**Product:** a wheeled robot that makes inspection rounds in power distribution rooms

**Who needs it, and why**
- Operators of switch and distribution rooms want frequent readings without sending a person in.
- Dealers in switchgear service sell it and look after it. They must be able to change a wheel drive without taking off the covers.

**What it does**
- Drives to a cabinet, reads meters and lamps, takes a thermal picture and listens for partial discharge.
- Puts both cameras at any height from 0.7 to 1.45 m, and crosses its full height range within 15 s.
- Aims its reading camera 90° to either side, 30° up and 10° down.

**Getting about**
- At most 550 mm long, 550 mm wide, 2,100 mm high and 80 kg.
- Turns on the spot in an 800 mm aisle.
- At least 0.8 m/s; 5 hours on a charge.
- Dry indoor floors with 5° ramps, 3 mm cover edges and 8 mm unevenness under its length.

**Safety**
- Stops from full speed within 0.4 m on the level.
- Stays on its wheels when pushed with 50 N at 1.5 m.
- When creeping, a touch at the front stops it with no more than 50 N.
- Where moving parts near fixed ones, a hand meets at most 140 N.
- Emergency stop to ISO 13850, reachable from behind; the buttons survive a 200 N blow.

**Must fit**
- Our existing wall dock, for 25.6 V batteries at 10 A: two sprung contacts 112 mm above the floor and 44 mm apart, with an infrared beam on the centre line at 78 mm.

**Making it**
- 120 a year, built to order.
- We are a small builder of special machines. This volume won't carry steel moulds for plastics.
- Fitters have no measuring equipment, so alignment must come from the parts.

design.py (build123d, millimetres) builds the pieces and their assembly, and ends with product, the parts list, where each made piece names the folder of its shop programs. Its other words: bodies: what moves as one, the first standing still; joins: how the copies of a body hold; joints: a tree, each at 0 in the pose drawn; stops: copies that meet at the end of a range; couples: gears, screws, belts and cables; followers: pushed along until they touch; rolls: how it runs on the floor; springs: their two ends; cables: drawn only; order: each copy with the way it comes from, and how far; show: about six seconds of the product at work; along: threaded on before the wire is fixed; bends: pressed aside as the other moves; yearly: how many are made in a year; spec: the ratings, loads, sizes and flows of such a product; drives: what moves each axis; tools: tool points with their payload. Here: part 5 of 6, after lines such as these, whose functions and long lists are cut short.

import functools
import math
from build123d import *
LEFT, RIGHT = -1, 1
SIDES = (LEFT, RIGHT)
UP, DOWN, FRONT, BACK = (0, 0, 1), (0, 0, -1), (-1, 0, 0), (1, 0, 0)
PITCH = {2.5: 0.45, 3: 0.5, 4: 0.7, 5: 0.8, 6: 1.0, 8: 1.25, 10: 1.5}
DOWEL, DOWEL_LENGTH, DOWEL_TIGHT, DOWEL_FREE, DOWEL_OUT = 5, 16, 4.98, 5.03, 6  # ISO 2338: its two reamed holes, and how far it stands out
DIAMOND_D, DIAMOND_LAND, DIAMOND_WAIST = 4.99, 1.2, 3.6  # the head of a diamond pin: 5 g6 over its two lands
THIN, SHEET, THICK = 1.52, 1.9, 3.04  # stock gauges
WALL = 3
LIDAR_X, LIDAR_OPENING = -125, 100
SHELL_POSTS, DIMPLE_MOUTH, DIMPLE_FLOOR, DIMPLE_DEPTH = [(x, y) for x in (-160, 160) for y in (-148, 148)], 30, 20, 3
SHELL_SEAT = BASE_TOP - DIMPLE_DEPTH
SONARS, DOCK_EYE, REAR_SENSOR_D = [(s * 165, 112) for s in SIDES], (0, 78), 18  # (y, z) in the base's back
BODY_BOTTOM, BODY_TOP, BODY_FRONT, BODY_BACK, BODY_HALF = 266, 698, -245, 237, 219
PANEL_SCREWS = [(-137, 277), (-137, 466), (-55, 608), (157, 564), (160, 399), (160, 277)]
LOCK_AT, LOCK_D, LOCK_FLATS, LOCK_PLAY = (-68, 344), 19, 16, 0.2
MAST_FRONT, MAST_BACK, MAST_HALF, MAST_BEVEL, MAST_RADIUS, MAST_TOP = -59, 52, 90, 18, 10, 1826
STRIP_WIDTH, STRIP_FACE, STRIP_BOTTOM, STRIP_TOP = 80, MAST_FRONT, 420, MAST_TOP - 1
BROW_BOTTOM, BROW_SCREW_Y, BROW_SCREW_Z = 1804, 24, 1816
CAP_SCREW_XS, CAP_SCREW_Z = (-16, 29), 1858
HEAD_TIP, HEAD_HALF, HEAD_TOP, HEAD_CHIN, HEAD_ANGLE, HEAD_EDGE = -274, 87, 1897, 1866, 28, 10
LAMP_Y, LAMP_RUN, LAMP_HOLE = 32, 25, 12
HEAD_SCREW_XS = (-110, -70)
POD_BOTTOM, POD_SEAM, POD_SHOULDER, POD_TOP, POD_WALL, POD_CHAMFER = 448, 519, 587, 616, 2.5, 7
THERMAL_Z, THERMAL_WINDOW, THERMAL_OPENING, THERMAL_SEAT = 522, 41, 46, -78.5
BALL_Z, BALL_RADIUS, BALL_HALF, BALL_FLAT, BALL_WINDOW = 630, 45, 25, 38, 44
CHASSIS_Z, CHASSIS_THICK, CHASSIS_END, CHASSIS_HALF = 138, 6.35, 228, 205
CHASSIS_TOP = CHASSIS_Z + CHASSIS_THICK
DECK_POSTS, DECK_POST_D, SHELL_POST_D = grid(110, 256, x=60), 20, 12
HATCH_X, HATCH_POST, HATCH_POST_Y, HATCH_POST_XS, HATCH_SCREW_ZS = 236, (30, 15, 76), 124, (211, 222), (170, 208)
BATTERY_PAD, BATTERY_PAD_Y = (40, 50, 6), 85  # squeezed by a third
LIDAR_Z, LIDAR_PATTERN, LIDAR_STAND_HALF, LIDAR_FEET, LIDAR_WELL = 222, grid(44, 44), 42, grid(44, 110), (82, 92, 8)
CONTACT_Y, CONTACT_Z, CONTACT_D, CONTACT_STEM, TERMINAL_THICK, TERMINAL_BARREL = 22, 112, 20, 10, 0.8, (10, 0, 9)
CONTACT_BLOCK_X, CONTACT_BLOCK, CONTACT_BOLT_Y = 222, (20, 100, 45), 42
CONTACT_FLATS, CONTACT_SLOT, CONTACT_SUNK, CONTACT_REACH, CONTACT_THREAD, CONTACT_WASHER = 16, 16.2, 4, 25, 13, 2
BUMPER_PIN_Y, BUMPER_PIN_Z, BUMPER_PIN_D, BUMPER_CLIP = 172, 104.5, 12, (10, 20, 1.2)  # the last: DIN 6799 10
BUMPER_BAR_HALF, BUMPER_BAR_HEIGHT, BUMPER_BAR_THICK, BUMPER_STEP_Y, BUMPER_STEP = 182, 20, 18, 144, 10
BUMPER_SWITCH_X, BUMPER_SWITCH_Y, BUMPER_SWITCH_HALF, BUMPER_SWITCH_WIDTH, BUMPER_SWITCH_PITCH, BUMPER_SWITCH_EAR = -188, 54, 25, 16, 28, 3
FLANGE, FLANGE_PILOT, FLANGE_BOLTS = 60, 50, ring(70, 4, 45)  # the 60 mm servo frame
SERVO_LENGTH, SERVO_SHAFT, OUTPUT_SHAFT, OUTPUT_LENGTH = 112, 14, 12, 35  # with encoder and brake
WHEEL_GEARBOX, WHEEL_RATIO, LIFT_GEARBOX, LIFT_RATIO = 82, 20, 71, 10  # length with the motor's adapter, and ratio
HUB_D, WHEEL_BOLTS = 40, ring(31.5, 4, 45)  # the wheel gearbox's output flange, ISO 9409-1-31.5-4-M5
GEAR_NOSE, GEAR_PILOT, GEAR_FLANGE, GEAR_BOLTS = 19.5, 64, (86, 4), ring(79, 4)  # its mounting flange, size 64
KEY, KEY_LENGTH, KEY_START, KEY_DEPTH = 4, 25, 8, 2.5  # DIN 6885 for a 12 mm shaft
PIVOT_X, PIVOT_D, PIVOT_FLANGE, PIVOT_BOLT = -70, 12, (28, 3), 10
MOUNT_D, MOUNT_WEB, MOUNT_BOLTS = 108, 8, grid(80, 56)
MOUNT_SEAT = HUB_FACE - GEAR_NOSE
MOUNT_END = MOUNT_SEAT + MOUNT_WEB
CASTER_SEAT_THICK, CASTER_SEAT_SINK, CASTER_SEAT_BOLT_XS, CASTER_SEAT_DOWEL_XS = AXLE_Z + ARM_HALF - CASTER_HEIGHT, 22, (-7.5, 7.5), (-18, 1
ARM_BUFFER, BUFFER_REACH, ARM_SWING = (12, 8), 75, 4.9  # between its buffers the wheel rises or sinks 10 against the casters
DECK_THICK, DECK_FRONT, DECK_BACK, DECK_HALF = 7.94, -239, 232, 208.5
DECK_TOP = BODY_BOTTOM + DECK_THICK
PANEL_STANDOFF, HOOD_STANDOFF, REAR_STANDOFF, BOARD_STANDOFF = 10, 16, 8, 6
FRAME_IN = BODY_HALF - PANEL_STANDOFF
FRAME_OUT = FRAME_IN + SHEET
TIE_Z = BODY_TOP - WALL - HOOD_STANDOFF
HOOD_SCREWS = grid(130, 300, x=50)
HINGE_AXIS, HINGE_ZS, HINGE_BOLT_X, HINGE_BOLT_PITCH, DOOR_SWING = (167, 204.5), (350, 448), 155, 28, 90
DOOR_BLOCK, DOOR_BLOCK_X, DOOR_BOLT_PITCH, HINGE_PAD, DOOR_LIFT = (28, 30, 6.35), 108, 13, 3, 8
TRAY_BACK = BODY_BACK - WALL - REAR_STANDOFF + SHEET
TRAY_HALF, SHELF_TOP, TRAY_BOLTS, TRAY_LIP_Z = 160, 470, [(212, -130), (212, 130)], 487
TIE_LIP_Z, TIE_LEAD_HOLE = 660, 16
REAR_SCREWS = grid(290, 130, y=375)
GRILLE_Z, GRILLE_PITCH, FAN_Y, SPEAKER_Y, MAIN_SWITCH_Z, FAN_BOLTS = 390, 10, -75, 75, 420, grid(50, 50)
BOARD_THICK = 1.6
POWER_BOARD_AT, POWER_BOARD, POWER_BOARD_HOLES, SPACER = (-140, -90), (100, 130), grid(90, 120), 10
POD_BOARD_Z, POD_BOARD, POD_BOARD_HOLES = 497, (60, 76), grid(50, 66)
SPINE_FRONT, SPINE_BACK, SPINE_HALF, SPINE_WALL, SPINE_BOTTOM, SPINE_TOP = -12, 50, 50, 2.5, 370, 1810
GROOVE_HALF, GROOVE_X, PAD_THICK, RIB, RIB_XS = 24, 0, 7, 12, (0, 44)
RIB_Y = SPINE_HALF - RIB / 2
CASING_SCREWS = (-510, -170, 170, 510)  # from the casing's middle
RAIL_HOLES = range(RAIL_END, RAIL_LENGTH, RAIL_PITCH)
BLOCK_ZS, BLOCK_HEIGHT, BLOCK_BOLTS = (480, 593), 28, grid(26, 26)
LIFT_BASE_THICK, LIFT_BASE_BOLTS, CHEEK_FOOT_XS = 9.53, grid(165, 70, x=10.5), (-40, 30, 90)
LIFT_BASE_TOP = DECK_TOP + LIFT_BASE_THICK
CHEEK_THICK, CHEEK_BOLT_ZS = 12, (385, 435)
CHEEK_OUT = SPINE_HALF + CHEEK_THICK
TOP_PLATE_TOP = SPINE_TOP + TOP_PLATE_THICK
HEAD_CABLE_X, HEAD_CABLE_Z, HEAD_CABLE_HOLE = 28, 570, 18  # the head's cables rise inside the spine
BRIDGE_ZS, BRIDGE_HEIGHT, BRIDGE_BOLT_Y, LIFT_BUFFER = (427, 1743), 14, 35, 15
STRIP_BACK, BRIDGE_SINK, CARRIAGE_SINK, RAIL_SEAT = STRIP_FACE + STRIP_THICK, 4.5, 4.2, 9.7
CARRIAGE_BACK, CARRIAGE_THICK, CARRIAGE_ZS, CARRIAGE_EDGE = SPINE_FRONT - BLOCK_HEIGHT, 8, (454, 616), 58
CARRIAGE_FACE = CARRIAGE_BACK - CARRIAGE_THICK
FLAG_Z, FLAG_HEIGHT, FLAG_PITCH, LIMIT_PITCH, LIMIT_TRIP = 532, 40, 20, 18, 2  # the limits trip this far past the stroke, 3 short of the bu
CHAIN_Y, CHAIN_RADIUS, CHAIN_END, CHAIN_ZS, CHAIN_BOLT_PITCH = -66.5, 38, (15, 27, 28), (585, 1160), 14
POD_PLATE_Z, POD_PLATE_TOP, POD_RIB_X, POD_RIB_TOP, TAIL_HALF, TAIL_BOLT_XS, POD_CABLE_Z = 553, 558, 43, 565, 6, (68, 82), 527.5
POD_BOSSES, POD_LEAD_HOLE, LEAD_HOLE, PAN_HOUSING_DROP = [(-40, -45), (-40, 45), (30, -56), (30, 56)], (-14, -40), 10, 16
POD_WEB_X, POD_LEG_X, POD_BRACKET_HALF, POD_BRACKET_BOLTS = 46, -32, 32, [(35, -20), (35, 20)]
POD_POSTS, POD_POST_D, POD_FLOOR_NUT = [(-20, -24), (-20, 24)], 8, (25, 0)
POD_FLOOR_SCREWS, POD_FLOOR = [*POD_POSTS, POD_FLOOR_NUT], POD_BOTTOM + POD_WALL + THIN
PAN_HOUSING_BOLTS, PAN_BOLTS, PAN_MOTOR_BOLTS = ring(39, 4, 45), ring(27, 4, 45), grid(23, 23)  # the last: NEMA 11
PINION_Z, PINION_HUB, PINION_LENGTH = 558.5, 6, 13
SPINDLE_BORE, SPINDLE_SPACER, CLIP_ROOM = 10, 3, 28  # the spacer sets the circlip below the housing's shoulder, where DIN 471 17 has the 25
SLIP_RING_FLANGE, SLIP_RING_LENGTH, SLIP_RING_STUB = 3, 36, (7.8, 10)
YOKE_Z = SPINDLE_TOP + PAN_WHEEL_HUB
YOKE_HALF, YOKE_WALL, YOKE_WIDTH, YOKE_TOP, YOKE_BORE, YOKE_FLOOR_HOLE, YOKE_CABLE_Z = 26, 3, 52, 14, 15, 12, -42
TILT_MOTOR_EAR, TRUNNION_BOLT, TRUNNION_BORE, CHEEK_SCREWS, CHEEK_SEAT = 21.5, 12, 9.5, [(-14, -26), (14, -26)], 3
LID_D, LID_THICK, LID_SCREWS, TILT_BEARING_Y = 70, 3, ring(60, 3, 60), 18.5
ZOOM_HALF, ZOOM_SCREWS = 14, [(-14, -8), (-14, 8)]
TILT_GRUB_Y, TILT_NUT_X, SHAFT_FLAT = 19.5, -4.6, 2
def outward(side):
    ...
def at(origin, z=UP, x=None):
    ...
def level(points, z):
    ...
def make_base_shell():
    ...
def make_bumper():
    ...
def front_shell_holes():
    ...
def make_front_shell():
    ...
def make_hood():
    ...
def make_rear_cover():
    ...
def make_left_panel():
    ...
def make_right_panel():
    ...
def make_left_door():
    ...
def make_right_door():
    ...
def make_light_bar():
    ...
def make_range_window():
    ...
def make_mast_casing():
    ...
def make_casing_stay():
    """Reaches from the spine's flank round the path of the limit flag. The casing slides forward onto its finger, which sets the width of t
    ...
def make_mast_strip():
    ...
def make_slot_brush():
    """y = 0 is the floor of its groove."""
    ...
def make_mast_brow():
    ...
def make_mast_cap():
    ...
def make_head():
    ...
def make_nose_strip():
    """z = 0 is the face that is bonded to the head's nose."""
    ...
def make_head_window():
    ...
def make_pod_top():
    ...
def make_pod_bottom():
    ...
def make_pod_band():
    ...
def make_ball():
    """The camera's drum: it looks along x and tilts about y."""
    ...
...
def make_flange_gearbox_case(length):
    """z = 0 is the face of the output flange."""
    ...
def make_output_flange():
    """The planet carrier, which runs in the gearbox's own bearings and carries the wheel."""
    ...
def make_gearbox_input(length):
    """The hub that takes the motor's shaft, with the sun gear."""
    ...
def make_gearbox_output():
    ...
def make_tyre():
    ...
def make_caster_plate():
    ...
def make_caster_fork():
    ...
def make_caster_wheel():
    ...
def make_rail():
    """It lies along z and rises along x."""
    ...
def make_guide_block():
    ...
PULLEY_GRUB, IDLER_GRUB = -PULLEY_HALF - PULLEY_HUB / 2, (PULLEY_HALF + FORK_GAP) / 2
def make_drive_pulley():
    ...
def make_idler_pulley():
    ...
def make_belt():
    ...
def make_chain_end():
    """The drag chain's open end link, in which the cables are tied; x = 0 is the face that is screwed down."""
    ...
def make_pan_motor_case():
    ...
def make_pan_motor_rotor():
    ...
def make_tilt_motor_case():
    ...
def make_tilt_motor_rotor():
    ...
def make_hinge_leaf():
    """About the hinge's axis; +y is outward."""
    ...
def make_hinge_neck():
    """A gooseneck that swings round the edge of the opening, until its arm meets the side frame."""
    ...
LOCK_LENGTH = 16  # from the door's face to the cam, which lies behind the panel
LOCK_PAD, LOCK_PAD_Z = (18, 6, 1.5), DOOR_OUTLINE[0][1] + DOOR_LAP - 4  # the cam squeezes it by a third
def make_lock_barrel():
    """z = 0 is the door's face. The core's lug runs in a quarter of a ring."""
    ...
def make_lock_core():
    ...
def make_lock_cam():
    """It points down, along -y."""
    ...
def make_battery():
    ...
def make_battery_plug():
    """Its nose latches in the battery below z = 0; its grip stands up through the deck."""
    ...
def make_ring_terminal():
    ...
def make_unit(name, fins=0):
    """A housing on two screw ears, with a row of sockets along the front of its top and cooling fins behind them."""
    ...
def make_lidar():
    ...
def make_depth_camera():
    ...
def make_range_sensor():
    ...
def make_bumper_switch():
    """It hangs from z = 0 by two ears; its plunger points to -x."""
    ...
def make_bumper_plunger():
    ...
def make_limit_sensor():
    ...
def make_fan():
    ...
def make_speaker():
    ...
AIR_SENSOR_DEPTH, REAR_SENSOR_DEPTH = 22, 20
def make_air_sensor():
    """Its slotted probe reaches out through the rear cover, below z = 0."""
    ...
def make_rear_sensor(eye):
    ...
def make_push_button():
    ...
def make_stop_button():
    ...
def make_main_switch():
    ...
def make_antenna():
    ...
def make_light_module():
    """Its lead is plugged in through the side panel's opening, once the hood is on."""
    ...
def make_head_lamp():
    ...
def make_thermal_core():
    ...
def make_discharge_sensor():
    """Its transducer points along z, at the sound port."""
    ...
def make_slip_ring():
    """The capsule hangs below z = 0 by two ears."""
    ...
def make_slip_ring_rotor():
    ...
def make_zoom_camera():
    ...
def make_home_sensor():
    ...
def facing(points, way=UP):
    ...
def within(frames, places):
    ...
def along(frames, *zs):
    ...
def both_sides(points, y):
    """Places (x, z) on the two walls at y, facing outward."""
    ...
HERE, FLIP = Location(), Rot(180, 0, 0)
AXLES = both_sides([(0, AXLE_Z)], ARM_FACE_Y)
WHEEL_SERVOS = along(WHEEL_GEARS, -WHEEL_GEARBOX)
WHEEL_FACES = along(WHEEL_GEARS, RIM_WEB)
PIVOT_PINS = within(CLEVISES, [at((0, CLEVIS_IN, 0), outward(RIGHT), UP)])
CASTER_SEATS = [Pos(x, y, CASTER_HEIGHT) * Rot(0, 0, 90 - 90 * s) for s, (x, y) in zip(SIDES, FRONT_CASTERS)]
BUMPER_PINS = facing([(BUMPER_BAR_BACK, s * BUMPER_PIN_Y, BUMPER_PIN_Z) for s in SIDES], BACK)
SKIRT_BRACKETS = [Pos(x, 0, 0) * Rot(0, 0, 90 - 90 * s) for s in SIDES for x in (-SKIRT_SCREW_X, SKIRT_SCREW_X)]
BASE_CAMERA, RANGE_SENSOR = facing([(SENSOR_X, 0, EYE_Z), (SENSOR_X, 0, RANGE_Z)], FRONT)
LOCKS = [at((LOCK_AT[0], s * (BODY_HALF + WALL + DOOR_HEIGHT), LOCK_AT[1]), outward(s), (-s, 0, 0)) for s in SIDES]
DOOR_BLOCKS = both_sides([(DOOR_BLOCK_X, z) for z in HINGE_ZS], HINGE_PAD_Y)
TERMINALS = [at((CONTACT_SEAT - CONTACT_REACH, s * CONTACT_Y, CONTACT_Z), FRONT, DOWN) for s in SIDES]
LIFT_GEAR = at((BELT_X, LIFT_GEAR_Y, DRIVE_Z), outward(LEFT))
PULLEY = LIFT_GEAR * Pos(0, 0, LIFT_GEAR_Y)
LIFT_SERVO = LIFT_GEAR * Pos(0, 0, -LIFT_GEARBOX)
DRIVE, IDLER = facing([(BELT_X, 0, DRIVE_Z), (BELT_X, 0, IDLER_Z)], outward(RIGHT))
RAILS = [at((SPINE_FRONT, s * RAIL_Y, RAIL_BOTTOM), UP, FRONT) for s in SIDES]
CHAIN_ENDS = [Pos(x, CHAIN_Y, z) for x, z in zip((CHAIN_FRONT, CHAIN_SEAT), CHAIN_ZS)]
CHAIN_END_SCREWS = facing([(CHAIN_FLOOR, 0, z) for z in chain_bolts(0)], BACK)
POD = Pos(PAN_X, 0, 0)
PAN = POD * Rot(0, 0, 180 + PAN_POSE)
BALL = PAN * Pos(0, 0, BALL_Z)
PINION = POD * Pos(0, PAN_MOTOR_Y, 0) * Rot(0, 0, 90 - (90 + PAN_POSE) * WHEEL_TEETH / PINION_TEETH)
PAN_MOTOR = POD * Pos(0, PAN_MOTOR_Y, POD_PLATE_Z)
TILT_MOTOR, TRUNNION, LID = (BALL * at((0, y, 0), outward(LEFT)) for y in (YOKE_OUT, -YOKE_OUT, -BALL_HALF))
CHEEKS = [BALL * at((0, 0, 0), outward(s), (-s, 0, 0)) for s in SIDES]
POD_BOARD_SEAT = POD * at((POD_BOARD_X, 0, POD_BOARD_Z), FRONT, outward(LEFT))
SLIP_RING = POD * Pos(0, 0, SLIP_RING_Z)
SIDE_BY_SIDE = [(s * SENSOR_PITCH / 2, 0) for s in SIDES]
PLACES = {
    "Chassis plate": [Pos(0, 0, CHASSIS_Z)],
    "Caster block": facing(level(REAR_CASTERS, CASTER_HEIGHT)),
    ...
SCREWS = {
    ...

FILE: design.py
    "Hatch post screw": (CAP, 5, 16, facing(level(HATCH_POST_BOLTS, CHASSIS_Z), DOWN)),
    "Ballast screw": (CAP, 6, 16, facing(level(BALLAST_BOLTS, CHASSIS_Z), DOWN)),
    "Hatch screw": (BUTTON, 4, 10, facing([(HATCH_X + THICK, y, z) for y, z in HATCH_SCREWS], BACK)),
    "Lidar screw": (CAP, 3, 6, facing(level(shifted(LIDAR_PATTERN, LIDAR_X, 0), LIDAR_Z - SHEET), DOWN)),
    "Lidar stand screw": (CAP, 4, 8, facing(level(shifted(LIDAR_FEET, LIDAR_X, 0), CHASSIS_Z - SHEET), DOWN)),
    "Sensor screw": (CAP, 3, 6, within([BASE_CAMERA, RANGE_SENSOR], facing(level(SIDE_BY_SIDE, -SHEET), DOWN))),
    "Camera bracket screw": (CAP, 4, 8, facing(level(SENSOR_BOLTS, CHASSIS_Z - SHEET), DOWN)),
    "Sensor bracket screw": (CAP, 4, 8, facing(level(SENSOR_BOLTS, DECK_TOP + SHEET))),
    "Contact block screw": (CAP, 5, 50, facing(level(CONTACT_BOLTS, CHASSIS_Z - CONTACT_BLOCK[2]), DOWN)),
    "Terminal screw": (CAP, 5, 10, along(TERMINALS, TERMINAL_THICK)),
    "Bumper switch screw": (CAP, 4, 8, facing(level(SWITCH_BOLTS, CHASSIS_Z - BUMPER_SWITCH_EAR), DOWN)),
    "Bumper screw": (SUNK, 6, 20, within(BUMPER_PINS, [Pos(0, 0, BUMPER_STEP - BUMPER_BAR_THICK) * FLIP])),
    "Guide screw": (CAP, 5, 16, facing(level(GUIDE_BOLTS, CHASSIS_TOP))),
    "Base shell screw": (BUTTON, 4, 12, facing(level(SHELL_POSTS, SHELL_SEAT))),
    "Skirt screw": (BUTTON, 4, 8, within(SKIRT_BRACKETS, [at(SKIRT_NUT + SKIRT_WAY * (WALL + SHEET), SKIRT_WAY)])),
    "Clevis screw": (CAP, 6, 16, facing(level(CLEVIS_SCREWS, CHASSIS_TOP))),
    "Pivot screw": (CAP, 4, 12, within(PIVOT_PINS, [Pos(PIVOT_BOLT, 0, PIVOT_FLANGE[1])])),
    "Seat screw": (CAP, 6, 50, along(within(CASTER_SEATS, facing(CASTER_SEAT_BOLTS, outward(LEFT))), -CASTER_SEAT_SINK)),
    "Mount screw": (CAP, 5, 50, within(AXLES, facing(level(MOUNT_BOLTS, MOUNT_END)))),
    "Wheel gearbox screw": (CAP, 4, 12, within(AXLES, facing(level(GEAR_BOLTS, MOUNT_SEAT - GEAR_FLANGE[1]), DOWN))),
    "Wheel servo screw": (CAP, 4, 16, within(WHEEL_SERVOS, facing(level(FLANGE_BOLTS, -7), DOWN))),
    "Wheel screw": (BUTTON, 5, 12, within(WHEEL_FACES, facing(level(WHEEL_BOLTS, 0)))),
    "Deck screw": (CAP, 8, 20, facing(level(DECK_POSTS, DECK_TOP))),
    "Frame screw": (CAP, 5, 8, facing(level(FRAME_BOLTS, DECK_TOP + SHEET))),
    "Corner screw": (BUTTON, 4, 12, both_sides(CORNER_BOLTS, FRAME_OUT)),
    "Hinge screw": (BUTTON, 4, 10, both_sides(HINGE_BOLTS, FRAME_OUT)),
    "Tie screw": (CAP, 4, 8, facing(level(TIE_BOLTS, TIE_Z + SHEET))),
    "Lip screw": (CAP, 5, 12, facing([(SPINE_BACK + SHEET, s * RIB_Y, z) for z in (TRAY_LIP_Z, TIE_LIP_Z) for s in SIDES], BACK)),
    "Tray screw": (CAP, 5, 8, facing(level(TRAY_BOLTS, DECK_TOP + SHEET))),
    "Vent screw": (BUTTON, 4, 10, facing([(TRAY_BACK, y, z) for y, z in VENT_BOLTS], BACK)),
    "Deck unit screw": (CAP, 4, 8, facing(level(unit_bolts(DECK_TOP), DECK_TOP + 2))),
    "Shelf unit screw": (CAP, 4, 8, facing(level(unit_bolts(SHELF_TOP), SHELF_TOP + 2))),
    "Power board screw": (CAP, 3, 6, facing(level(POWER_BOARD_BOLTS, DECK_TOP + SPACER + BOARD_THICK))),
    "Front shell screw": (BUTTON, 4, 12, [at(p, way) for points, _, way in front_shell_holes() for p in points]),
    "Hood screw": (BUTTON, 4, 10, facing(level(HOOD_SCREWS, BODY_TOP))),
    "Rear cover screw": (BUTTON, 4, 10, facing([(BODY_BACK, y, z) for y, z in REAR_SCREWS], BACK)),
    "Panel screw": (BUTTON, 4, 10, both_sides(PANEL_SCREWS, BODY_HALF + WALL)),
    "Cam screw": (BUTTON, 4, 6, within(LOCKS, [at((0, 0, -LOCK_LENGTH - 2), DOWN)])),
    "Door screw": (BUTTON, 4, 8, within(DOOR_BLOCKS, facing(level(DOOR_BOLTS, -HINGE_PAD), DOWN))),
    "Lift base screw": (CAP, 6, 16, facing(level(LIFT_BASE_BOLTS, LIFT_BASE_TOP))),
    "Cheek foot screw": (SUNK, 5, 20, facing(level(CHEEK_FEET, DECK_TOP), DOWN)),
    "Cheek screw": (CAP, 5, 20, both_sides(CHEEK_BOLTS, CHEEK_OUT)),
    "Lift gearbox screw": (CAP, 5, 20, within([LIFT_GEAR], facing(level(FLANGE_BOLTS, CHEEK_THICK)))),
    "Lift servo screw": (CAP, 4, 16, within([LIFT_SERVO], facing(level(FLANGE_BOLTS, -7), DOWN))),
    "Hub set screw": (GRUB, 4, 6, [PULLEY * at((-OUTPUT_SHAFT / 2 - 6, 0, PULLEY_GRUB), FRONT)]),
    "Idler set screw": (GRUB, 3, 5, [IDLER * at((-10, 0, IDLER_GRUB), FRONT)]),
    "Rail screw": (CAP, 4, 16, within(RAILS, facing([(RAIL_SEAT, 0, z) for z in RAIL_HOLES], BACK))),
    "Bridge screw": (CAP, 4, 40, facing([(STRIP_BACK + BRIDGE_SINK, s * BRIDGE_BOLT_Y, z) for z in BRIDGE_ZS for s in SIDES], FRONT)),
    "Top plate screw": (CAP, 5, 30, facing(level(SPINE_END_BOLTS, TOP_PLATE_TOP + SHEET))),
    "Tension screw": (CAP, 5, 40, facing(level(TENSION_BOLTS, TOP_PLATE_TOP + SHEET))),
    "Limit sensor screw": (CAP, 3, 10, facing([(RIB_XS[0], SPINE_HALF + 3.8, z) for z in LIMIT_BOLT_ZS], outward(RIGHT))),
    "Block screw": (CAP, 4, 8, facing([(CARRIAGE_FACE + CARRIAGE_SINK, y, z) for y, z in BLOCK_SCREWS], FRONT)),
    "Clamp screw": (CAP, 4, 10, facing([(CARRIAGE_FACE + CARRIAGE_SINK, y, z) for y, z in CLAMP_SCREWS], FRONT)),
    "Blade screw": (CAP, 4, 10, facing([(CARRIAGE_BACK - CARRIAGE_SINK, y, z) for y, z in BLADE_SCREWS], BACK)),
    "Flag screw": (CAP, 3, 6, facing([(CARRIAGE_FACE + CARRIAGE_THICK / 2, CARRIAGE_EDGE + THIN, FLAG_Z + k * FLAG_PITCH / 2) for k in (-1, 1)], outward(RIGHT))),
    "Moving end screw": (SUNK, 3, 8, within(CHAIN_ENDS[:1], CHAIN_END_SCREWS)),
    "Fixed end screw": (SUNK, 3, 8, within(CHAIN_ENDS[1:], CHAIN_END_SCREWS)),
    "Chain bracket screw": (CAP, 4, 8, facing([(RIB_XS[0], -SPINE_HALF - THIN, z) for z in chain_bolts(CHAIN_ZS[1])], outward(LEFT))),
    "Stay screw": (BUTTON, 4, 8, [place for s in SIDES for place in along(facing(STAY_BOLTS[s], outward(s)), SHEET)]),
    "Casing screw": (BUTTON, 4, 12, facing([(MAST_BACK, s * RIB_Y, CASING_MIDDLE + z) for s in SIDES for z in CASING_SCREWS], BACK)),
    "Strip screw": (BUTTON, 4, 16, facing([(STRIP_FACE, s * BROW_SCREW_Y, BRIDGE_ZS[0]) for s in SIDES], FRONT)),
    "Brow screw": (BUTTON, 4, 20, facing([(STRIP_FACE - THIN, s * BROW_SCREW_Y, BROW_SCREW_Z) for s in SIDES], FRONT)),
    "Head camera screw": (CAP, 3, 6, within([HEAD_CAMERA.location], facing(level(SIDE_BY_SIDE, -SHEET), DOWN))),
    "Head screw": (SUNK, 4, 8, both_sides([(x, CAP_SCREW_Z) for x in HEAD_SCREW_XS], HEAD_HALF)),
    "Cap screw": (BUTTON, 4, 10, both_sides([(x, CAP_SCREW_Z) for x in CAP_SCREW_XS], MAST_HALF)),
    "Tail screw": (CAP, 4, 20, within([POD], facing(level(TAIL_BOLTS, POD_RIB_TOP)))),
    "Pod post screw": (CAP, 3, 10, within([POD], facing(level(POD_POSTS, POD_PLATE_TOP)))),
    "Pan housing screw": (CAP, 3, 20, within([SLIP_RING], facing(level(PAN_HOUSING_BOLTS[0::2], 0), DOWN))),
    "Slip ring screw": (CAP, 3, 25, within([SLIP_RING], facing(level(PAN_HOUSING_BOLTS[1::2], -SLIP_RING_FLANGE), DOWN))),
    "Pan motor screw": (CAP, 2.5, 8, within([PAN_MOTOR], facing(level(PAN_MOTOR_BOLTS, POD_PLATE_TOP - POD_PLATE_Z)))),
    "Pinion set screw": (GRUB, 3, 4, [PINION * at((6, 0, PINION_Z + PINION_HUB / 2), BACK)]),
    "Yoke screw": (CAP, 3, 16, within([PAN], facing(level(PAN_BOLTS, YOKE_Z + YOKE_WALL)))),
    "Tilt motor screw": (CAP, 3, 5, within([TILT_MOTOR], facing([(s * TILT_MOTOR_EAR, 0, -2) for s in SIDES], DOWN))),
    "Tilt set screw": (GRUB, 3, 8, [BALL * at((-SHAFT_FLAT - 8, TILT_GRUB_Y, 0), FRONT)]),
    "Trunnion screw": (CAP, 3, 5, within([TRUNNION], facing([(s * TRUNNION_BOLT, 0, 2) for s in SIDES]))),
    "Lid screw": (SUNK, 3, 8, within([LID], facing(level(LID_SCREWS, 0)))),
    "Zoom camera screw": (SUNK, 3, 16, within([BALL], facing([(x, BALL_HALF, z) for x, z in ZOOM_SCREWS], outward(RIGHT)))),
    "Ball cheek screw": (CAP, 3, 6, within(CHEEKS, facing(level(CHEEK_SCREWS, YOKE_OUT + CHEEK_SEAT)))),
    "Pod bracket screw": (CAP, 3, 8, within([POD], facing(level(POD_BRACKET_BOLTS, POD_PLATE_TOP)))),
    "Pod board screw": (CAP, 3, 6, within([POD_BOARD_SEAT], facing(level(POD_BOARD_HOLES, BOARD_THICK)))),
    "Core screw": (CAP, 3, 6, within([POD], facing([(POD_LEG_X + THIN / 2, y, z) for y, z in CORE_BOLTS], BACK))),
    "Discharge screw": (CAP, 3, 6, within([POD], facing([(POD_LEG_X + THIN / 2, y, z) for y, z in SOUND_BOLTS], BACK))),
    "Pod top screw": (CAP, 3, 10, within([POD], facing(level(POD_BOSSES, POD_PLATE_Z), DOWN))),
    "Pod bottom screw": (BUTTON, 3, 10, within([POD], facing(level(POD_FLOOR_SCREWS, POD_BOTTOM), DOWN)))}
PLACES.update({name: places for name, (*_, places) in SCREWS.items()})


def placed(name, piece):
    return [place * piece for place in PLACES[name]]


def screwed(name):
    return placed(name, make_screw(*SCREWS[name][:3]))


if __name__ == "__main__":
    assembly = Compound(children=[
        *placed("Chassis plate", make_chassis_plate()),  # Chassis plate
        *placed("Caster block", make_caster_block()),  # Caster block
        *placed("Bumper guide", make_bumper_guide()),  # Bumper guide
        *placed("Guide bush", make_ball_bush()),  # Guide bush
        *placed("Caster plate", make_caster_plate()),  # Caster plate
        *placed("Caster fork", make_caster_fork()),  # Caster fork
        *placed("Caster wheel", make_caster_wheel()),  # Caster wheel
        *placed("Deck post", make_deck_post()),  # Deck post
        *placed("Shell post", make_shell_post()),  # Shell post
        *placed("Skirt bracket", make_skirt_bracket()),  # Skirt bracket
        *placed("Skirt nut", make_clinch_nut(4)),  # Skirt nut
        *placed("Battery tray", make_battery_tray()),  # Battery tray
        *placed("Battery", make_battery()),  # Battery
        *placed("Battery plug", make_battery_plug()),  # Battery plug
        *placed("Battery strap", make_battery_strap()),  # Battery strap
        *placed("Hatch post", make_hatch_post()),  # Hatch post
        *placed("Ballast", make_ballast()),  # Ballast
        *placed("Battery hatch", make_battery_hatch()),  # Battery hatch
        *placed("Battery pad", make_pad(*BATTERY_PAD)),  # Battery pad
        *placed("Chassis grommet", make_grommet(CHASSIS_THICK)),  # Chassis grommet
        *placed("Lidar stand", make_lidar_stand()),  # Lidar stand
        *placed("Lidar", make_lidar()),  # Lidar
        *placed("Camera bracket", make_camera_bracket()),  # Camera bracket
        *placed("Sensor bracket", make_sensor_bracket()),  # Sensor bracket
        *placed("Depth camera", make_depth_camera()),  # Depth camera
        *placed("Range sensor", make_range_sensor()),  # Range sensor
        *placed("Contact block", make_contact_block()),  # Contact block
        *placed("Charging contact", make_charging_contact()),  # Charging contact
        *placed("Contact washer", make_washer(10.5, 20, CONTACT_WASHER)),  # Contact washer
        *placed("Contact nut", make_nut(CONTACT_STEM, 16, 5)),  # Contact nut
        *placed("Ring terminal", make_ring_terminal()),  # Ring terminal
        *placed("Base shell", make_base_shell()),  # Base shell
        *placed("Rear sonar", make_rear_sensor(14)),  # Rear sonar
        *placed("Dock receiver", make_rear_sensor(8)),  # Dock receiver
        *placed("Sensor nut", make_nut(REAR_SENSOR_D, 24, 4)),  # Sensor nut
        *placed("Bumper", make_bumper()),  # Bumper
        *placed("Bumper bar", make_bumper_bar()),  # Bumper bar
        *placed("Bumper pin", make_bumper_pin()),  # Bumper pin
        *placed("Bumper spring", make_bumper_spring()),  # Bumper spring
        *placed("Bumper clip", make_circlip(*BUMPER_CLIP, 8.4)),  # Bumper clip
        *placed("Bumper switch", make_bumper_switch()),  # Bumper switch
        *placed("Switch plunger", make_bumper_plunger()),  # Switch plunger
        *placed("Pivot clevis", make_pivot_clevis()),  # Pivot clevis
        *placed("Clevis dowel", make_dowel()),  # Clevis dowel
        *placed("Clevis diamond pin", make_diamond_pin()),  # Clevis diamond pin
        *placed("Pivot pin", make_pivot_pin()),  # Pivot pin
        *placed("Pivot bush", make_bush(PIVOT_D, 20, 9)),  # Pivot bush
        *placed("Swing arm", make_swing_arm()),  # Swing arm
        *placed("Caster seat", make_caster_seat()),  # Caster seat
        *placed("Seat dowel", make_dowel()),  # Seat dowel
        *placed("Arm buffer", make_buffer(*ARM_BUFFER, 6)),  # Arm buffer
        *placed("Gearbox mount", make_gearbox_mount()),  # Gearbox mount
        *placed("Wheel rim", make_wheel_rim()),  # Wheel rim
        *placed("Tyre", make_tyre()),  # Tyre
        *placed("Wheel gearbox", make_flange_gearbox_case(WHEEL_GEARBOX)),  # Wheel gearbox
        *placed("Wheel gearbox input", make_gearbox_input(WHEEL_GEARBOX)),  # Wheel gearbox input
        *placed("Wheel gearbox output", make_output_flange()),  # Wheel gearbox output
        *placed("Wheel servo", make_servo_case()),  # Wheel servo
        *placed("Wheel servo rotor", make_servo_rotor()),  # Wheel servo rotor
        *placed("Deck", make_deck()),  # Deck
        *placed("Deck grommet", make_grommet(DECK_THICK)),  # Deck grommet
        *placed("Left frame", make_left_frame()),  # Left frame
        *placed("Right frame", make_right_frame()),  # Right frame
        *placed("Panel standoff", make_standoff(4, PANEL_STANDOFF)),  # Panel standoff
        *placed("Frame nut", make_clinch_nut(4)),  # Frame nut
        *placed("Corner bar", make_corner_bar()),  # Corner bar
        *placed("Hinge leaf", make_hinge_leaf()),  # Hinge leaf
        *placed("Hinge neck", make_hinge_neck()),  # Hinge neck
        *placed("Tie plate", make_tie_plate()),  # Tie plate
        *placed("Hood standoff", make_standoff(4, HOOD_STANDOFF)),  # Hood standoff
        *placed("Tie bush", make_cable_bush(TIE_LEAD_HOLE, SHEET)),  # Tie bush
        *placed("Electronics tray", make_electronics_tray()),  # Electronics tray
        *placed("Shelf nut", make_clinch_nut(4)),  # Shelf nut
        *placed("Rear standoff", make_standoff(4, REAR_STANDOFF)),  # Rear standoff
        *placed("Fan", make_fan()),  # Fan
        *placed("Speaker", make_speaker()),  # Speaker
        *placed("Main switch", make_main_switch()),  # Main switch
        *placed("Switch nut", make_nut(22, 27, 5)),  # Switch nut
        *placed("Board spacer", make_spacer()),  # Board spacer
        *placed("Power board", make_power_board()),  # Power board
        *placed("Servo drive", make_unit("Servo drive", fins=9)),  # Servo drive
        *placed("Fuse holder", make_unit("Fuse holder")),  # Fuse holder
        *placed("Contactor", make_unit("Contactor")),  # Contactor
        *placed("Safety relay", make_unit("Safety relay")),  # Safety relay
        *placed("Inertial sensor", make_unit("Inertial sensor")),  # Inertial sensor
        *placed("Computer", make_unit("Computer", fins=15)),  # Computer
        *placed("Router", make_unit("Router")),  # Router
        *placed("Air sensor", make_air_sensor()),  # Air sensor
        *placed("Front shell", make_front_shell()),  # Front shell
        *placed("Range window", make_range_window()),  # Range window
        *placed("Hood", make_hood()),  # Hood
        *placed("Light bar", make_light_bar()),  # Light bar
        *placed("Light module", make_light_module()),  # Light module
        *placed("Stop button", make_stop_button()),  # Stop button
        *placed("Reset button", make_push_button()),  # Reset button
        *placed("Release button", make_push_button()),  # Release button
        *placed("Button rail", make_button_rail()),  # Button rail
        *placed("Button nut", make_nut(22, 27, 5)),  # Button nut
        *placed("Antenna", make_antenna()),  # Antenna
        *placed("Antenna nut", make_nut(6, 10, 3)),  # Antenna nut
        *placed("Rear cover", make_rear_cover()),  # Rear cover
        *placed("Left panel", make_left_panel()),  # Left panel
        *placed("Right panel", make_right_panel()),  # Right panel

        *placed("Left door", make_left_door()),  # Left door
        *placed("Right door", make_right_door()),  # Right door
        *placed("Door block", make_door_block()),  # Door block
        *placed("Lock barrel", make_lock_barrel()),  # Lock barrel
        *placed("Lock core", make_lock_core()),  # Lock core
        *placed("Lock cam", make_lock_cam()),  # Lock cam
        *placed("Lock nut", make_nut(LOCK_D, 22, 4)),  # Lock nut
        *placed("Lock pad", make_pad(*LOCK_PAD)),  # Lock pad
        *placed("Lift base", make_lift_base()),  # Lift base
        *placed("Motor cheek", make_motor_cheek()),  # Motor cheek
        *placed("Spine cheek", make_spine_cheek()),  # Spine cheek
        *placed("Spine", make_spine()),  # Spine
        *placed("Spine bush", make_cable_bush(HEAD_CABLE_HOLE, SPINE_WALL)),  # Spine bush
        *placed("Rail", make_rail()),  # Rail
        *placed("Guide block", make_guide_block()),  # Guide block
        *placed("Lift gearbox", make_gearbox_case(LIFT_GEARBOX)),  # Lift gearbox
        *placed("Lift gearbox input", make_gearbox_input(LIFT_GEARBOX)),  # Lift gearbox input
        *placed("Lift gearbox output", make_gearbox_output()),  # Lift gearbox output
        *placed("Lift key", make_key(KEY_LENGTH)),  # Lift key
        *placed("Lift servo", make_servo_case()),  # Lift servo
        *placed("Lift servo rotor", make_servo_rotor()),  # Lift servo rotor
        *placed("Drive pulley", make_drive_pulley()),  # Drive pulley
        *placed("Idler fork", make_idler_fork()),  # Idler fork
        *placed("Idler shaft", make_idler_shaft()),  # Idler shaft
        *placed("Idler pulley", make_idler_pulley()),  # Idler pulley
        *placed("Idler bearing outer", make_outer_ring(6000)),  # Idler bearing outer
        *placed("Idler bearing inner", make_inner_ring(6000)),  # Idler bearing inner
        *placed("Tension nut", make_nut(5, 8, 4.7)),  # Tension nut
        *placed("Belt", make_belt()),  # Belt
        *placed("Top plate", make_top_plate()),  # Top plate
        *placed("Stop bridge", make_stop_bridge()),  # Stop bridge
        *placed("Lift buffer", make_buffer(8, LIFT_BUFFER, 10)),  # Lift buffer
        *placed("Limit sensor", make_limit_sensor()),  # Limit sensor
        *placed("Carriage", make_carriage()),  # Carriage
        *placed("Belt clamp", make_belt_clamp()),  # Belt clamp
        *placed("Fork blade", make_fork_blade()),  # Fork blade
        *placed("Limit flag", make_limit_flag()),  # Limit flag
        *placed("Carriage glide", make_glide()),  # Carriage glide
        *placed("Chain end", make_chain_end()),  # Chain end
        *placed("Chain nut", make_clinch_nut(3)),  # Chain nut
        *placed("Chain bracket", make_chain_bracket()),  # Chain bracket
        *placed("Mast casing", make_mast_casing()),  # Mast casing
        *placed("Casing stay", make_casing_stay()),  # Casing stay
        *placed("Mast strip", make_mast_strip()),  # Mast strip
        *placed("Slot brush", make_slot_brush()),  # Slot brush
        *placed("Mast brow", make_mast_brow()),  # Mast brow
        *placed("Head bracket", make_head_bracket()),  # Head bracket
        *placed("Head bush", make_cable_bush(HEAD_CABLE_HOLE, SHEET)),  # Head bush
        *placed("Head nut", make_clinch_nut(4)),  # Head nut
        *placed("Head", make_head()),  # Head
        *placed("Head window", make_head_window()),  # Head window
        *placed("Nose strip", make_nose_strip()),  # Nose strip
        *placed("Head lamp", make_head_lamp()),  # Head lamp
        *placed("Lamp nut", make_nut(LAMP_HOLE, 14, 3)),  # Lamp nut
        *placed("Mast cap", make_mast_cap()),  # Mast cap
        *placed("Pod plate", make_pod_plate()),  # Pod plate
        *placed("Pod post", make_pod_post()),  # Pod post
        *placed("Pan housing", make_pan_housing()),  # Pan housing
        *placed("Pan bearing outer", make_outer_ring(6803)),  # Pan bearing outer
        *placed("Pan bearing inner", make_inner_ring(6803)),  # Pan bearing inner
        *placed("Pan spindle", make_pan_spindle()),  # Pan spindle
        *placed("Spindle spacer", make_washer(17.1, 20, SPINDLE_SPACER)),  # Spindle spacer
        *placed("Spindle circlip", make_circlip(16.2, 20.5, 1, 1.5, lug=3.8)),  # Spindle circlip
        *placed("Slip ring", make_slip_ring()),  # Slip ring
        *placed("Slip ring rotor", make_slip_ring_rotor()),  # Slip ring rotor
        *placed("Slip ring sleeve", make_washer(SLIP_RING_STUB[0] - 0.2, SPINDLE_BORE + 0.3, 7)),  # Slip ring sleeve
        *placed("Pan wheel", make_pan_wheel()),  # Pan wheel
        *placed("Home magnet", make_disc(4, 2)),  # Home magnet
        *placed("Home sensor", make_home_sensor()),  # Home sensor
        *placed("Pan motor", make_pan_motor_case()),  # Pan motor
        *placed("Pan motor rotor", make_pan_motor_rotor()),  # Pan motor rotor
        *placed("Pan pinion", make_pan_pinion()),  # Pan pinion
        *placed("Yoke", make_yoke()),  # Yoke
        *placed("Plate bush", make_cable_bush(LEAD_HOLE, POD_PLATE_TOP - POD_PLATE_Z)),  # Plate bush
        *placed("Floor bush", make_cable_bush(YOKE_FLOOR_HOLE, YOKE_WALL)),  # Floor bush
        *placed("Leg bush", make_cable_bush(LEAD_HOLE, YOKE_WALL)),  # Leg bush
        *placed("Tilt motor", make_tilt_motor_case()),  # Tilt motor
        *placed("Tilt motor rotor", make_tilt_motor_rotor()),  # Tilt motor rotor
        *placed("Trunnion", make_trunnion()),  # Trunnion
        *placed("Trunnion bush", make_cable_bush(TRUNNION_BORE, YOKE_OUT + 2 - TILT_BEARING_Y)),  # Trunnion bush
        *placed("Ball", make_ball()),  # Ball
        *placed("Tilt nut", make_nut(3, 5.5, 2.4)),  # Tilt nut
        *placed("Ball insert", make_insert()),  # Ball insert
        *placed("Ball lid", make_ball_lid()),  # Ball lid
        *placed("Tilt bearing outer", make_outer_ring(6801)),  # Tilt bearing outer
        *placed("Tilt bearing inner", make_inner_ring(6801)),  # Tilt bearing inner
        *placed("Zoom camera", make_zoom_camera()),  # Zoom camera
        *placed("Ball window", make_ball_window()),  # Ball window
        *placed("Ball cheek", make_ball_cheek()),  # Ball cheek
        *placed("Pod bracket", make_pod_bracket()),  # Pod bracket
        *placed("Bracket nut", make_clinch_nut(3)),  # Bracket nut
        *placed("Board standoff", make_standoff(3, BOARD_STANDOFF)),  # Board standoff
        *placed("Pod board", make_pod_board()),  # Pod board
        *placed("Thermal core", make_thermal_core()),  # Thermal core
        *placed("Discharge sensor", make_discharge_sensor()),  # Discharge sensor
        *placed("Pod top", make_pod_top()),  # Pod top
        *placed("Pod insert", make_insert()),  # Pod insert
        *placed("Pod band", make_pod_band()),  # Pod band
        *placed("Thermal window", make_disc(THERMAL_WINDOW, 2)),  # Thermal window
        *placed("Pod bottom", make_pod_bottom()),  # Pod bottom
        *screwed("Caster block screw"),  # Caster block screw
        *screwed("Caster screw"),  # Caster screw
        *screwed("Deck post screw"),  # Deck post screw
        *screwed("Shell post screw"),  # Shell post screw
        *screwed("Skirt bracket screw"),  # Skirt bracket screw
        *screwed("Strap screw"),  # Strap screw
        *screwed("Hatch post screw"),  # Hatch post screw
        *screwed("Ballast screw"),  # Ballast screw
        *screwed("Hatch screw"),  # Hatch screw
        *screwed("Lidar screw"),  # Lidar screw
        *screwed("Lidar stand screw"),  # Lidar stand screw
        *screwed("Sensor screw"),  # Sensor screw
        *screwed("Camera bracket screw"),  # Camera bracket screw
        *screwed("Sensor bracket screw"),  # Sensor bracket screw
        *screwed("Contact block screw"),  # Contact block screw
        *screwed("Terminal screw"),  # Terminal screw
        *screwed("Bumper switch screw"),  # Bumper switch screw
        *screwed("Bumper screw"),  # Bumper screw
        *screwed("Guide screw"),  # Guide screw
        *screwed("Base shell screw"),  # Base shell screw
        *screwed("Skirt screw"),  # Skirt screw
        *screwed("Clevis screw"),  # Clevis screw
        *screwed("Pivot screw"),  # Pivot screw
        *screwed("Seat screw"),  # Seat screw
        *screwed("Mount screw"),  # Mount screw
        *screwed("Wheel gearbox screw"),  # Wheel gearbox screw
        *screwed("Wheel servo screw"),  # Wheel servo screw
        *screwed("Wheel screw"),  # Wheel screw
        *screwed("Deck screw"),  # Deck screw
        *screwed("Frame screw"),  # Frame screw
        *screwed("Corner screw"),  # Corner screw
        *screwed("Hinge screw"),  # Hinge screw
        *screwed("Tie screw"),  # Tie screw
        *screwed("Lip screw"),  # Lip screw
        *screwed("Tray screw"),  # Tray screw
        *screwed("Vent screw"),  # Vent screw
        *screwed("Deck unit screw"),  # Deck unit screw
        *screwed("Shelf unit screw"),  # Shelf unit screw
        *screwed("Power board screw"),  # Power board screw
        *screwed("Front shell screw"),  # Front shell screw
        *screwed("Hood screw"),  # Hood screw
        *screwed("Rear cover screw"),  # Rear cover screw
        *screwed("Panel screw"),  # Panel screw
        *screwed("Cam screw"),  # Cam screw
        *screwed("Door screw"),  # Door screw
        *screwed("Lift base screw"),  # Lift base screw
        *screwed("Cheek foot screw"),  # Cheek foot screw
        *screwed("Cheek screw"),  # Cheek screw
        *screwed("Lift gearbox screw"),  # Lift gearbox screw
        *screwed("Lift servo screw"),  # Lift servo screw
        *screwed("Hub set screw"),  # Hub set screw
        *screwed("Idler set screw"),  # Idler set screw
        *screwed("Rail screw"),  # Rail screw
        *screwed("Bridge screw"),  # Bridge screw
        *screwed("Top plate screw"),  # Top plate screw
        *screwed("Tension screw"),  # Tension screw
        *screwed("Limit sensor screw"),  # Limit sensor screw
        *screwed("Block screw"),  # Block screw
        *screwed("Clamp screw"),  # Clamp screw
        *screwed("Blade screw"),  # Blade screw
        *screwed("Flag screw"),  # Flag screw
        *screwed("Moving end screw"),  # Moving end screw
        *screwed("Fixed end screw"),  # Fixed end screw
        *screwed("Chain bracket screw"),  # Chain bracket screw
        *screwed("Stay screw"),  # Stay screw
        *screwed("Casing screw"),  # Casing screw
        *screwed("Strip screw"),  # Strip screw
        *screwed("Brow screw"),  # Brow screw
        *screwed("Head camera screw"),  # Head camera screw
        *screwed("Head screw"),  # Head screw
        *screwed("Cap screw"),  # Cap screw
        *screwed("Tail screw"),  # Tail screw
        *screwed("Pod post screw"),  # Pod post screw
        *screwed("Pan housing screw"),  # Pan housing screw
        *screwed("Slip ring screw"),  # Slip ring screw
        *screwed("Pan motor screw"),  # Pan motor screw
        *screwed("Pinion set screw"),  # Pinion set screw
        *screwed("Yoke screw"),  # Yoke screw
        *screwed("Tilt motor screw"),  # Tilt motor screw
        *screwed("Tilt set screw"),  # Tilt set screw
        *screwed("Trunnion screw"),  # Trunnion screw
        *screwed("Lid screw"),  # Lid screw
        *screwed("Zoom camera screw"),  # Zoom camera screw
        *screwed("Ball cheek screw"),  # Ball cheek screw
        *screwed("Pod bracket screw"),  # Pod bracket screw
        *screwed("Pod board screw"),  # Pod board screw
        *screwed("Core screw"),  # Core screw
        *screwed("Discharge screw"),  # Discharge screw
        *screwed("Pod top screw"),  # Pod top screw
        *screwed("Pod bottom screw"),  # Pod bottom screw
    ])


# ---------------------------------------------------------------- pieces
AL, AL_SHEET, AL_DRAWN, STEEL, C45, FREE_CUTTING = "aluminium 6061-T6", "aluminium 5052-H32", "aluminium 6063-T6", "mild steel S235", "steel C45", "free-cutting steel 11SMnPb30"
WHITE, GREY, POD_GREY, BLACK = "#e8e8e8", "#687080", "#808898", "#101010"
MADE = [("ABS", WHITE + " plastic", ["Base shell", "Bumper", "Front shell", "Hood", "Rear cover"]),
        ("ABS", GREY + " plastic", ["Left panel", "Right panel", "Left door", "Right door"]),
        ("PETG", WHITE + " paint", ["Head"]),
        ("PETG", GREY + " paint", ["Mast cap"]),
        ("PETG", POD_GREY + " paint", ["Pod top", "Pod bottom"]),
        ("PA12", WHITE + " paint", ["Pod band"]),
        ("PA12", BLACK + " paint", ["Ball", "Ball cheek"]),
        ("acrylic", "#30c8c8 plastic", ["Light bar"]),
        ("acrylic", BLACK + " plastic", ["Range window"]),
        ("acrylic", "#a8a8a8 plastic", ["Head window"]),
        ("acrylic", "#484848 plastic", ["Ball window"]),
        ("acetal (POM)", "black plastic", ["Contact block", "Pan wheel"]),
        ("brass C360", "brass", ["Pan pinion"]),
        ("copper", "nickel", ["Charging contact"]),
        ("FR4", "green", ["Power board", "Pod board"]),
        ("spring steel", "zinc steel", ["Bumper spring"]),
        (AL_DRAWN, GREY + " paint", ["Mast casing"]),
        (AL_DRAWN, WHITE + " paint", ["Mast strip"]),
        (AL_DRAWN, "black anodised aluminium", ["Spine"]),
        (AL_SHEET, GREY + " paint", ["Mast brow"]),
        (AL_SHEET, WHITE + " paint", ["Battery hatch"]),
        (AL_SHEET, "black anodised aluminium", ["Yoke"]),
        (AL_SHEET, "aluminium", ["Lidar stand", "Camera bracket", "Sensor bracket", "Tie plate", "Electronics tray", "Head bracket", "Pod bracket", "Chain bracket", "Button rail"]),
        (AL, "black anodised aluminium", ["Carriage", "Fork blade", "Pod plate", "Ball lid", "Door block"]),
        (AL, "aluminium", ["Caster block", "Shell post", "Hatch post", "Swing arm", "Pivot clevis", "Gearbox mount", "Wheel rim", "Deck", "Corner bar", "Lift base", "Motor cheek", "Spine cheek",
                           "Bumper bar", "Stop bridge", "Idler fork", "Top plate", "Belt clamp", "Pod post", "Pan housing", "Pan spindle", "Trunnion", "Caster seat", "Bumper guide"]),
        (STEEL, "zinc steel", ["Chassis plate", "Ballast", "Skirt bracket", "Battery tray", "Battery strap", "Left frame", "Right frame", "Limit flag", "Casing stay"]),
        (FREE_CUTTING, "zinc steel", ["Deck post"]),
        ("hardened shaft steel", "steel", ["Bumper pin"]),
        (C45, "blackened steel", ["Idler shaft", "Pivot pin"])]


def thread(size, start, depth, way=UP, male=False, pitch=None):
    """A thread that runs in from start on a face that looks along way."""
    return {"male": male, "d": size, "pitch": pitch or PITCH[size], "from": list(start), "to": list(Vector(start) - Vector(way) * depth)}


def tapped(points, size, depth, way=UP):
    return [thread(size, p, depth, way) for p in points]


def bought(name, grams, finish, material=None, threads=None):
    return {key: value for key, value in dict(bought=name, grams=grams, finish=finish, material=material, threads=threads).items() if value}


def ring_nut(size, pitch, height, grams, finish):
    return bought(f"panel nut M{size} x {pitch}", grams, finish, threads=[thread(size, (0, 0, height), height, pitch=pitch)])


def servo(name):
    kind = "brushless servo motor 24 V 200 W, 0.64 N m, 3000 rpm, 60 mm frame, with encoder and power-off brake"
    return {name: bought(kind, 1150, "black paint"), name + " rotor": bought(kind, 300, "steel")}


def gearbox(name, length, kind, grams, case_threads=(), output_threads=()):
    return {name: bought(kind, grams[0], "aluminium", threads=[*case_threads, *tapped(level(FLANGE_BOLTS, -length), 4, 12, DOWN)]),
            name + " input": bought(kind, 90, "steel"), name + " output": bought(kind, grams[1], "steel", threads=output_threads)}


def panel_mounted(name, grams, finish, size=22, length=14):
    return bought(name, grams, finish, threads=[thread(size, (0, 0, 0), length, male=True, pitch=1)])


STANDARD = {"CLINCH M4": ["Skirt nut", "Frame nut", "Shelf nut", "Head nut"], "CLINCH M3": ["Bracket nut", "Chain nut"], "INSERT M3x4": ["Ball insert", "Pod insert"],
            f"STANDOFF M4x{PANEL_STANDOFF}": ["Panel standoff"], f"STANDOFF M4x{HOOD_STANDOFF}": ["Hood standoff"], f"STANDOFF M4x{REAR_STANDOFF}": ["Rear standoff"],
            f"STANDOFF M3x{BOARD_STANDOFF}": ["Board standoff"], "DIN6799 10": ["Bumper clip"], "ISO4035 M6": ["Antenna nut"], "ISO4032 M5": ["Tension nut"], "ISO4032 M3": ["Tilt nut"], "MAGNET 4x2": ["Home magnet"],
            f"ISO2338 {DOWEL}x{DOWEL_LENGTH}": ["Clevis dowel", "Seat dowel"], "ISO7089 M10": ["Contact washer"], "ISO4035 M10": ["Contact nut"]}
BEARING_SEATS = {"Idler": (6000, "Idler fork"), "Pan": (6803, "Pan housing"), "Tilt": (6801, "Ball lid")}
CASTER_KIND, HINGE_KIND, LOCK_KIND = "swivel caster 75 mm, polyurethane tread, ball races, 60 kg", "concealed gooseneck hinge, 90 degrees, with keyhole plate", "quarter-turn cam lock, 19 mm, 16 across its flats"
RAIL_KIND, SWITCH_KIND = "profile rail 15 mm with ball guide blocks", "plunger limit switch 24 V 2 A, two normally closed contacts, 15 mm travel, spring return"
PAN_KIND, TILT_KIND = "stepper motor NEMA 11, 12 V 0.67 A, 0.06 N m", "flat stepper motor 35 mm, 12 V 0.5 A, 0.04 N m, with absolute encoder"
SLIP_RING_KIND = "capsule slip ring 22 mm, 18 ways of 2 A, for 100 Mbit Ethernet"
BOUGHT = {
    "Guide bush": bought("linear ball bush LM12LUU, 12 x 21 x 57, sealed", 80, "steel", "bearing steel 100Cr6"),
    "Clevis diamond pin": bought(f"diamond locating pin {DOWEL} x {DOWEL_LENGTH}, hardened, shank m6, head g6 with two lands of {DIAMOND_LAND}", 2, "steel", "bearing steel 100Cr6"),
    "Pivot bush": bought("flanged plain bush 12 x 14 x 9", 4, "bronze", "sintered bronze"),
    "Caster plate": bought(CASTER_KIND, 130, "zinc steel"),
    "Caster fork": bought(CASTER_KIND, 130, "zinc steel"),
    "Caster wheel": bought(CASTER_KIND, 110, "#777777 rubber", "TPU"),
    "Battery": bought("LiFePO4 battery pack 25.6 V 30 Ah, with protection board, thermistor, charge gauge on CAN, 40 A fuse, and a charge port with 15 A fuse and blocking diode", 8000, "#283858 plastic"),
    "Battery plug": bought("keyed latching battery plug, two poles 60 A, two 15 A and three for CAN", 60, "#c06020 plastic", "PA6"),
    "Battery pad": bought("self-adhesive foam pad 40 x 50 x 6", 2, "black rubber", "EPDM foam"),
    "Lock pad": bought("self-adhesive foam pad 18 x 6 x 1.5", 1, "black rubber", "EPDM foam"),
    "Nose strip": bought("soft foam safety switch strip 150 x 13 x 20, 24 V, normally closed, opens within 3 mm, at most 50 N at 6 mm against a flat wall", 25, "black rubber"),
    "Ring terminal": bought("angled ring terminal M5, 2.5 mm2", 2, "nickel", "copper"),
    **{name: bought("slit seven-way rubber grommet 64 x 24", 14, "black rubber", "rubber") for name in ("Chassis grommet", "Deck grommet")},
    "Lidar": bought("lidar 360 degrees, USB 5 V 3 W, with switching outputs for a slow field and a stop field", 200, "black plastic", threads=tapped(level(LIDAR_PATTERN, 0), 3, 6, DOWN)),
    "Depth camera": bought("stereo depth camera, USB 5 V 2 W", 75, "black plastic", threads=tapped(level(SIDE_BY_SIDE, 0), 3, 6, DOWN)),
    "Range sensor": bought("time-of-flight range sensor, USB 5 V 1 W", 55, "black plastic", threads=tapped(level(SIDE_BY_SIDE, 0), 3, 6, DOWN)),
    "Rear sonar": panel_mounted("ultrasonic proximity switch M18, 24 V 0.5 W", 20, "black plastic", REAR_SENSOR_D, REAR_SENSOR_DEPTH),
    "Dock receiver": panel_mounted("infrared docking receiver M18, USB 5 V 0.2 W, with a switching output", 15, "black plastic", REAR_SENSOR_D, REAR_SENSOR_DEPTH),
    "Sensor nut": ring_nut(REAR_SENSOR_D, 1, 4, 2, "black plastic"),
    "Bumper switch": bought(SWITCH_KIND, 45, "black plastic"),
    "Switch plunger": bought(SWITCH_KIND, 4, "steel"),
    **{name: bought(f"slit snap bush for a {hole} mm hole", 1, "black plastic", "PA6")
       for name, hole in (("Tie bush", TIE_LEAD_HOLE), ("Plate bush", LEAD_HOLE), ("Floor bush", YOKE_FLOOR_HOLE), ("Leg bush", LEAD_HOLE),
                          ("Trunnion bush", TRUNNION_BORE), ("Spine bush", HEAD_CABLE_HOLE), ("Head bush", HEAD_CABLE_HOLE))},
    "Arm buffer": bought("rubber buffer 12 x 8 with M4 stud", 3, "black rubber", "rubber", [thread(4, (0, 0, 0), 6, male=True)]),
    "Lift buffer": bought("polyurethane buffer 8 x 15 with M4 stud, 90 Shore A", 3, "black rubber", "TPU", [thread(4, (0, 0, 0), 10, male=True)]),
    "Spindle spacer": bought("spacer ring 17 x 20 x 3", 2, "steel", STEEL),
    "Spindle circlip": bought("circlip DIN 471 17", 1, "blackened steel", "spring steel"),
    "Slip ring": bought(SLIP_RING_KIND, 25, "black plastic"),
    "Slip ring rotor": bought(SLIP_RING_KIND, 6, "black plastic"),
    "Slip ring sleeve": bought("silicone tube 7.6 x 10.3, 7 long", 1, "black rubber", "rubber"),
    "Tyre": bought("polyurethane tyre 170 x 140 x 40, for bonding to a rim", 350, "#777777 rubber", "TPU"),
    "Lift key": bought(f"parallel key DIN 6885 4 x 4 x {KEY_LENGTH}", 2, "steel", C45),
    **servo("Wheel servo"), **servo("Lift servo"),
    **gearbox("Wheel gearbox", WHEEL_GEARBOX, f"planetary gearbox size 64 with output flange, {WHEEL_RATIO}:1, 550 N radial", (800, 210), output_threads=tapped(level(WHEEL_BOLTS, 0), 5, 8)),
    **gearbox("Lift gearbox", LIFT_GEARBOX, f"planetary gearbox 60 mm, {LIFT_RATIO}:1, 700 N radial", (750, 160), tapped(level(FLANGE_BOLTS, 0), 5, 10)),
    "Hinge leaf": bought(HINGE_KIND, 40, "zinc", "zinc", tapped([(HINGE_BOLT_X - HINGE_AXIS[0], FRAME_IN - HINGE_AXIS[1], k * HINGE_BOLT_PITCH / 2) for k in (-1, 1)], 4, 9.5, outward(RIGHT))),
    "Hinge neck": bought(HINGE_KIND, 45, "zinc", "zinc"),
    "Lock barrel": bought(LOCK_KIND, 25, "chrome", "zinc", [thread(LOCK_D, (0, 0, 0), LOCK_LENGTH - 0.1, male=True, pitch=1)]),
    "Lock core": bought(LOCK_KIND, 15, "black paint", "zinc", tapped([(0, 0, -LOCK_LENGTH - 2)], 4, 8, DOWN)),
    "Lock cam": bought("lock cam, 50 mm reach", 15, "zinc steel", STEEL),
    "Lock nut": ring_nut(LOCK_D, 1, 4, 4, "zinc steel"),
    "Fan": bought("fan 60 x 20, 12 V 1.5 W", 45, "black plastic", threads=tapped(level(FAN_BOLTS, 0), 4, 10, DOWN)),
    "Speaker": bought("loudspeaker 8 ohm 5 W", 90, "black plastic", threads=tapped(level(FAN_BOLTS, 0), 4, 6, DOWN)),
    "Main switch": panel_mounted("rotary battery switch 48 V 60 A", 60, "#c0281e plastic", length=12),
    "Switch nut": ring_nut(22, 1, 5, 3, "black plastic"),
    "Stop button": panel_mounted("emergency stop button 22 mm, 24 V 3 A, two normally closed contacts", 50, "#c0281e plastic"),
    "Reset button": panel_mounted("push button 22 mm, 24 V 3 A, normally open", 30, "#2858b8 plastic"),
    "Release button": panel_mounted("push button 22 mm, 24 V 3 A, normally open", 30, "black plastic"),
    "Button nut": ring_nut(22, 1, 5, 3, "black plastic"),
    "Board spacer": bought("hexagon spacer M3 x 10, male and female", 2, "brass", "brass C360", [thread(3, (0, 0, 0), 6, male=True), thread(3, (0, 0, SPACER), 7)]),
    "Servo drive": bought("servo drive 24 V, 10 A rated, 30 A peak, CAN, with logic supply, safe torque off, brake output and brake release input", 280, "black paint"),
    "Fuse holder": bought("two-way fuse holder with return bar, with a 30 A and a 7.5 A fuse", 60, "black plastic"),
    "Contactor": bought("DC contactor 100 A, coil 24 V 3 W, with mirror contact and precharge", 190, "black plastic"),
    "Safety relay": bought("configurable safety relay 24 V 3 W, two channels, with delayed outputs and a USB port", 200, "#d8b820 plastic"),
    "Inertial sensor": bought("inertial sensor, USB 5 V 0.3 W", 25, "#c06020 paint"),
    "Computer": bought("fanless computer 9 to 36 V, 25 W, with CAN, Ethernet, USB and audio", 1000, "aluminium"),
    "Router": bought("wireless router 12 V 6 W, with three Ethernet ports", 230, "black paint"),
    "Air sensor": bought("gas, temperature and humidity sensor with probe, USB 5 V 0.5 W", 60, "white plastic", threads=tapped(level(FAN_BOLTS, 0), 4, 6, DOWN)),
    "Light module": bought("LED light module 12 V 1 W, with a keyed socket", 10, "white plastic", "FR4"),
    "Antenna": bought("rod antenna 2.4 and 5 GHz, with bulkhead stud", 30, "#d8d8d8 plastic", threads=[thread(6, (0, 0, 0), 12, male=True)]),
    "Rail": bought(RAIL_KIND, 1885, "steel", "hardened shaft steel"),
    "Guide block": bought(RAIL_KIND, 180, "steel", threads=tapped([(BLOCK_HEIGHT, y, z) for y, z in BLOCK_BOLTS], 4, 6, BACK)),
    "Drive pulley": bought("toothed pulley HTD 5M, 20 teeth, 15 wide, bore 12 keyed", 40, "aluminium", AL, tapped([(-12, 0, PULLEY_GRUB)], 4, 6, FRONT)),
    "Idler pulley": bought("toothed pulley HTD 5M, 20 teeth, 15 wide, bore 10", 40, "aluminium", AL, tapped([(-10, 0, IDLER_GRUB)], 3, 5, FRONT)),
    "Belt": bought("open-ended toothed belt HTD 5M, 15 wide, steel cords", 180, "black rubber", "TPU"),
    "Limit sensor": bought("flat inductive proximity switch 24 V 10 mA", 15, "#d8b820 plastic"),
    "Chain end": bought("end link of a drag chain, 10.5 x 20 inside, R38", 5, "black plastic", "PA6"),
    "Carriage glide": bought("acetal glide 12 x 2 with a push-in stem for a 5 mm hole", 1, "white plastic", "acetal (POM)"),
    "Slot brush": {**bought("nylon strip brush, back 3 x 4, bristles 0.15 x 18.5, cut to length", 35, "black plastic", "PA6"), "flexible": True},
    "Head lamp": bought("LED lamp 12 mm, 12 V 0.5 W", 5, "#b8b8b8 plastic", threads=[thread(LAMP_HOLE, (0, 0, 0), 10, male=True, pitch=0.75)]),
    "Lamp nut": ring_nut(LAMP_HOLE, 0.75, 3, 1, "brass"),
    "Home sensor": bought("Hall switch 5 V 5 mA", 2, "black plastic"),
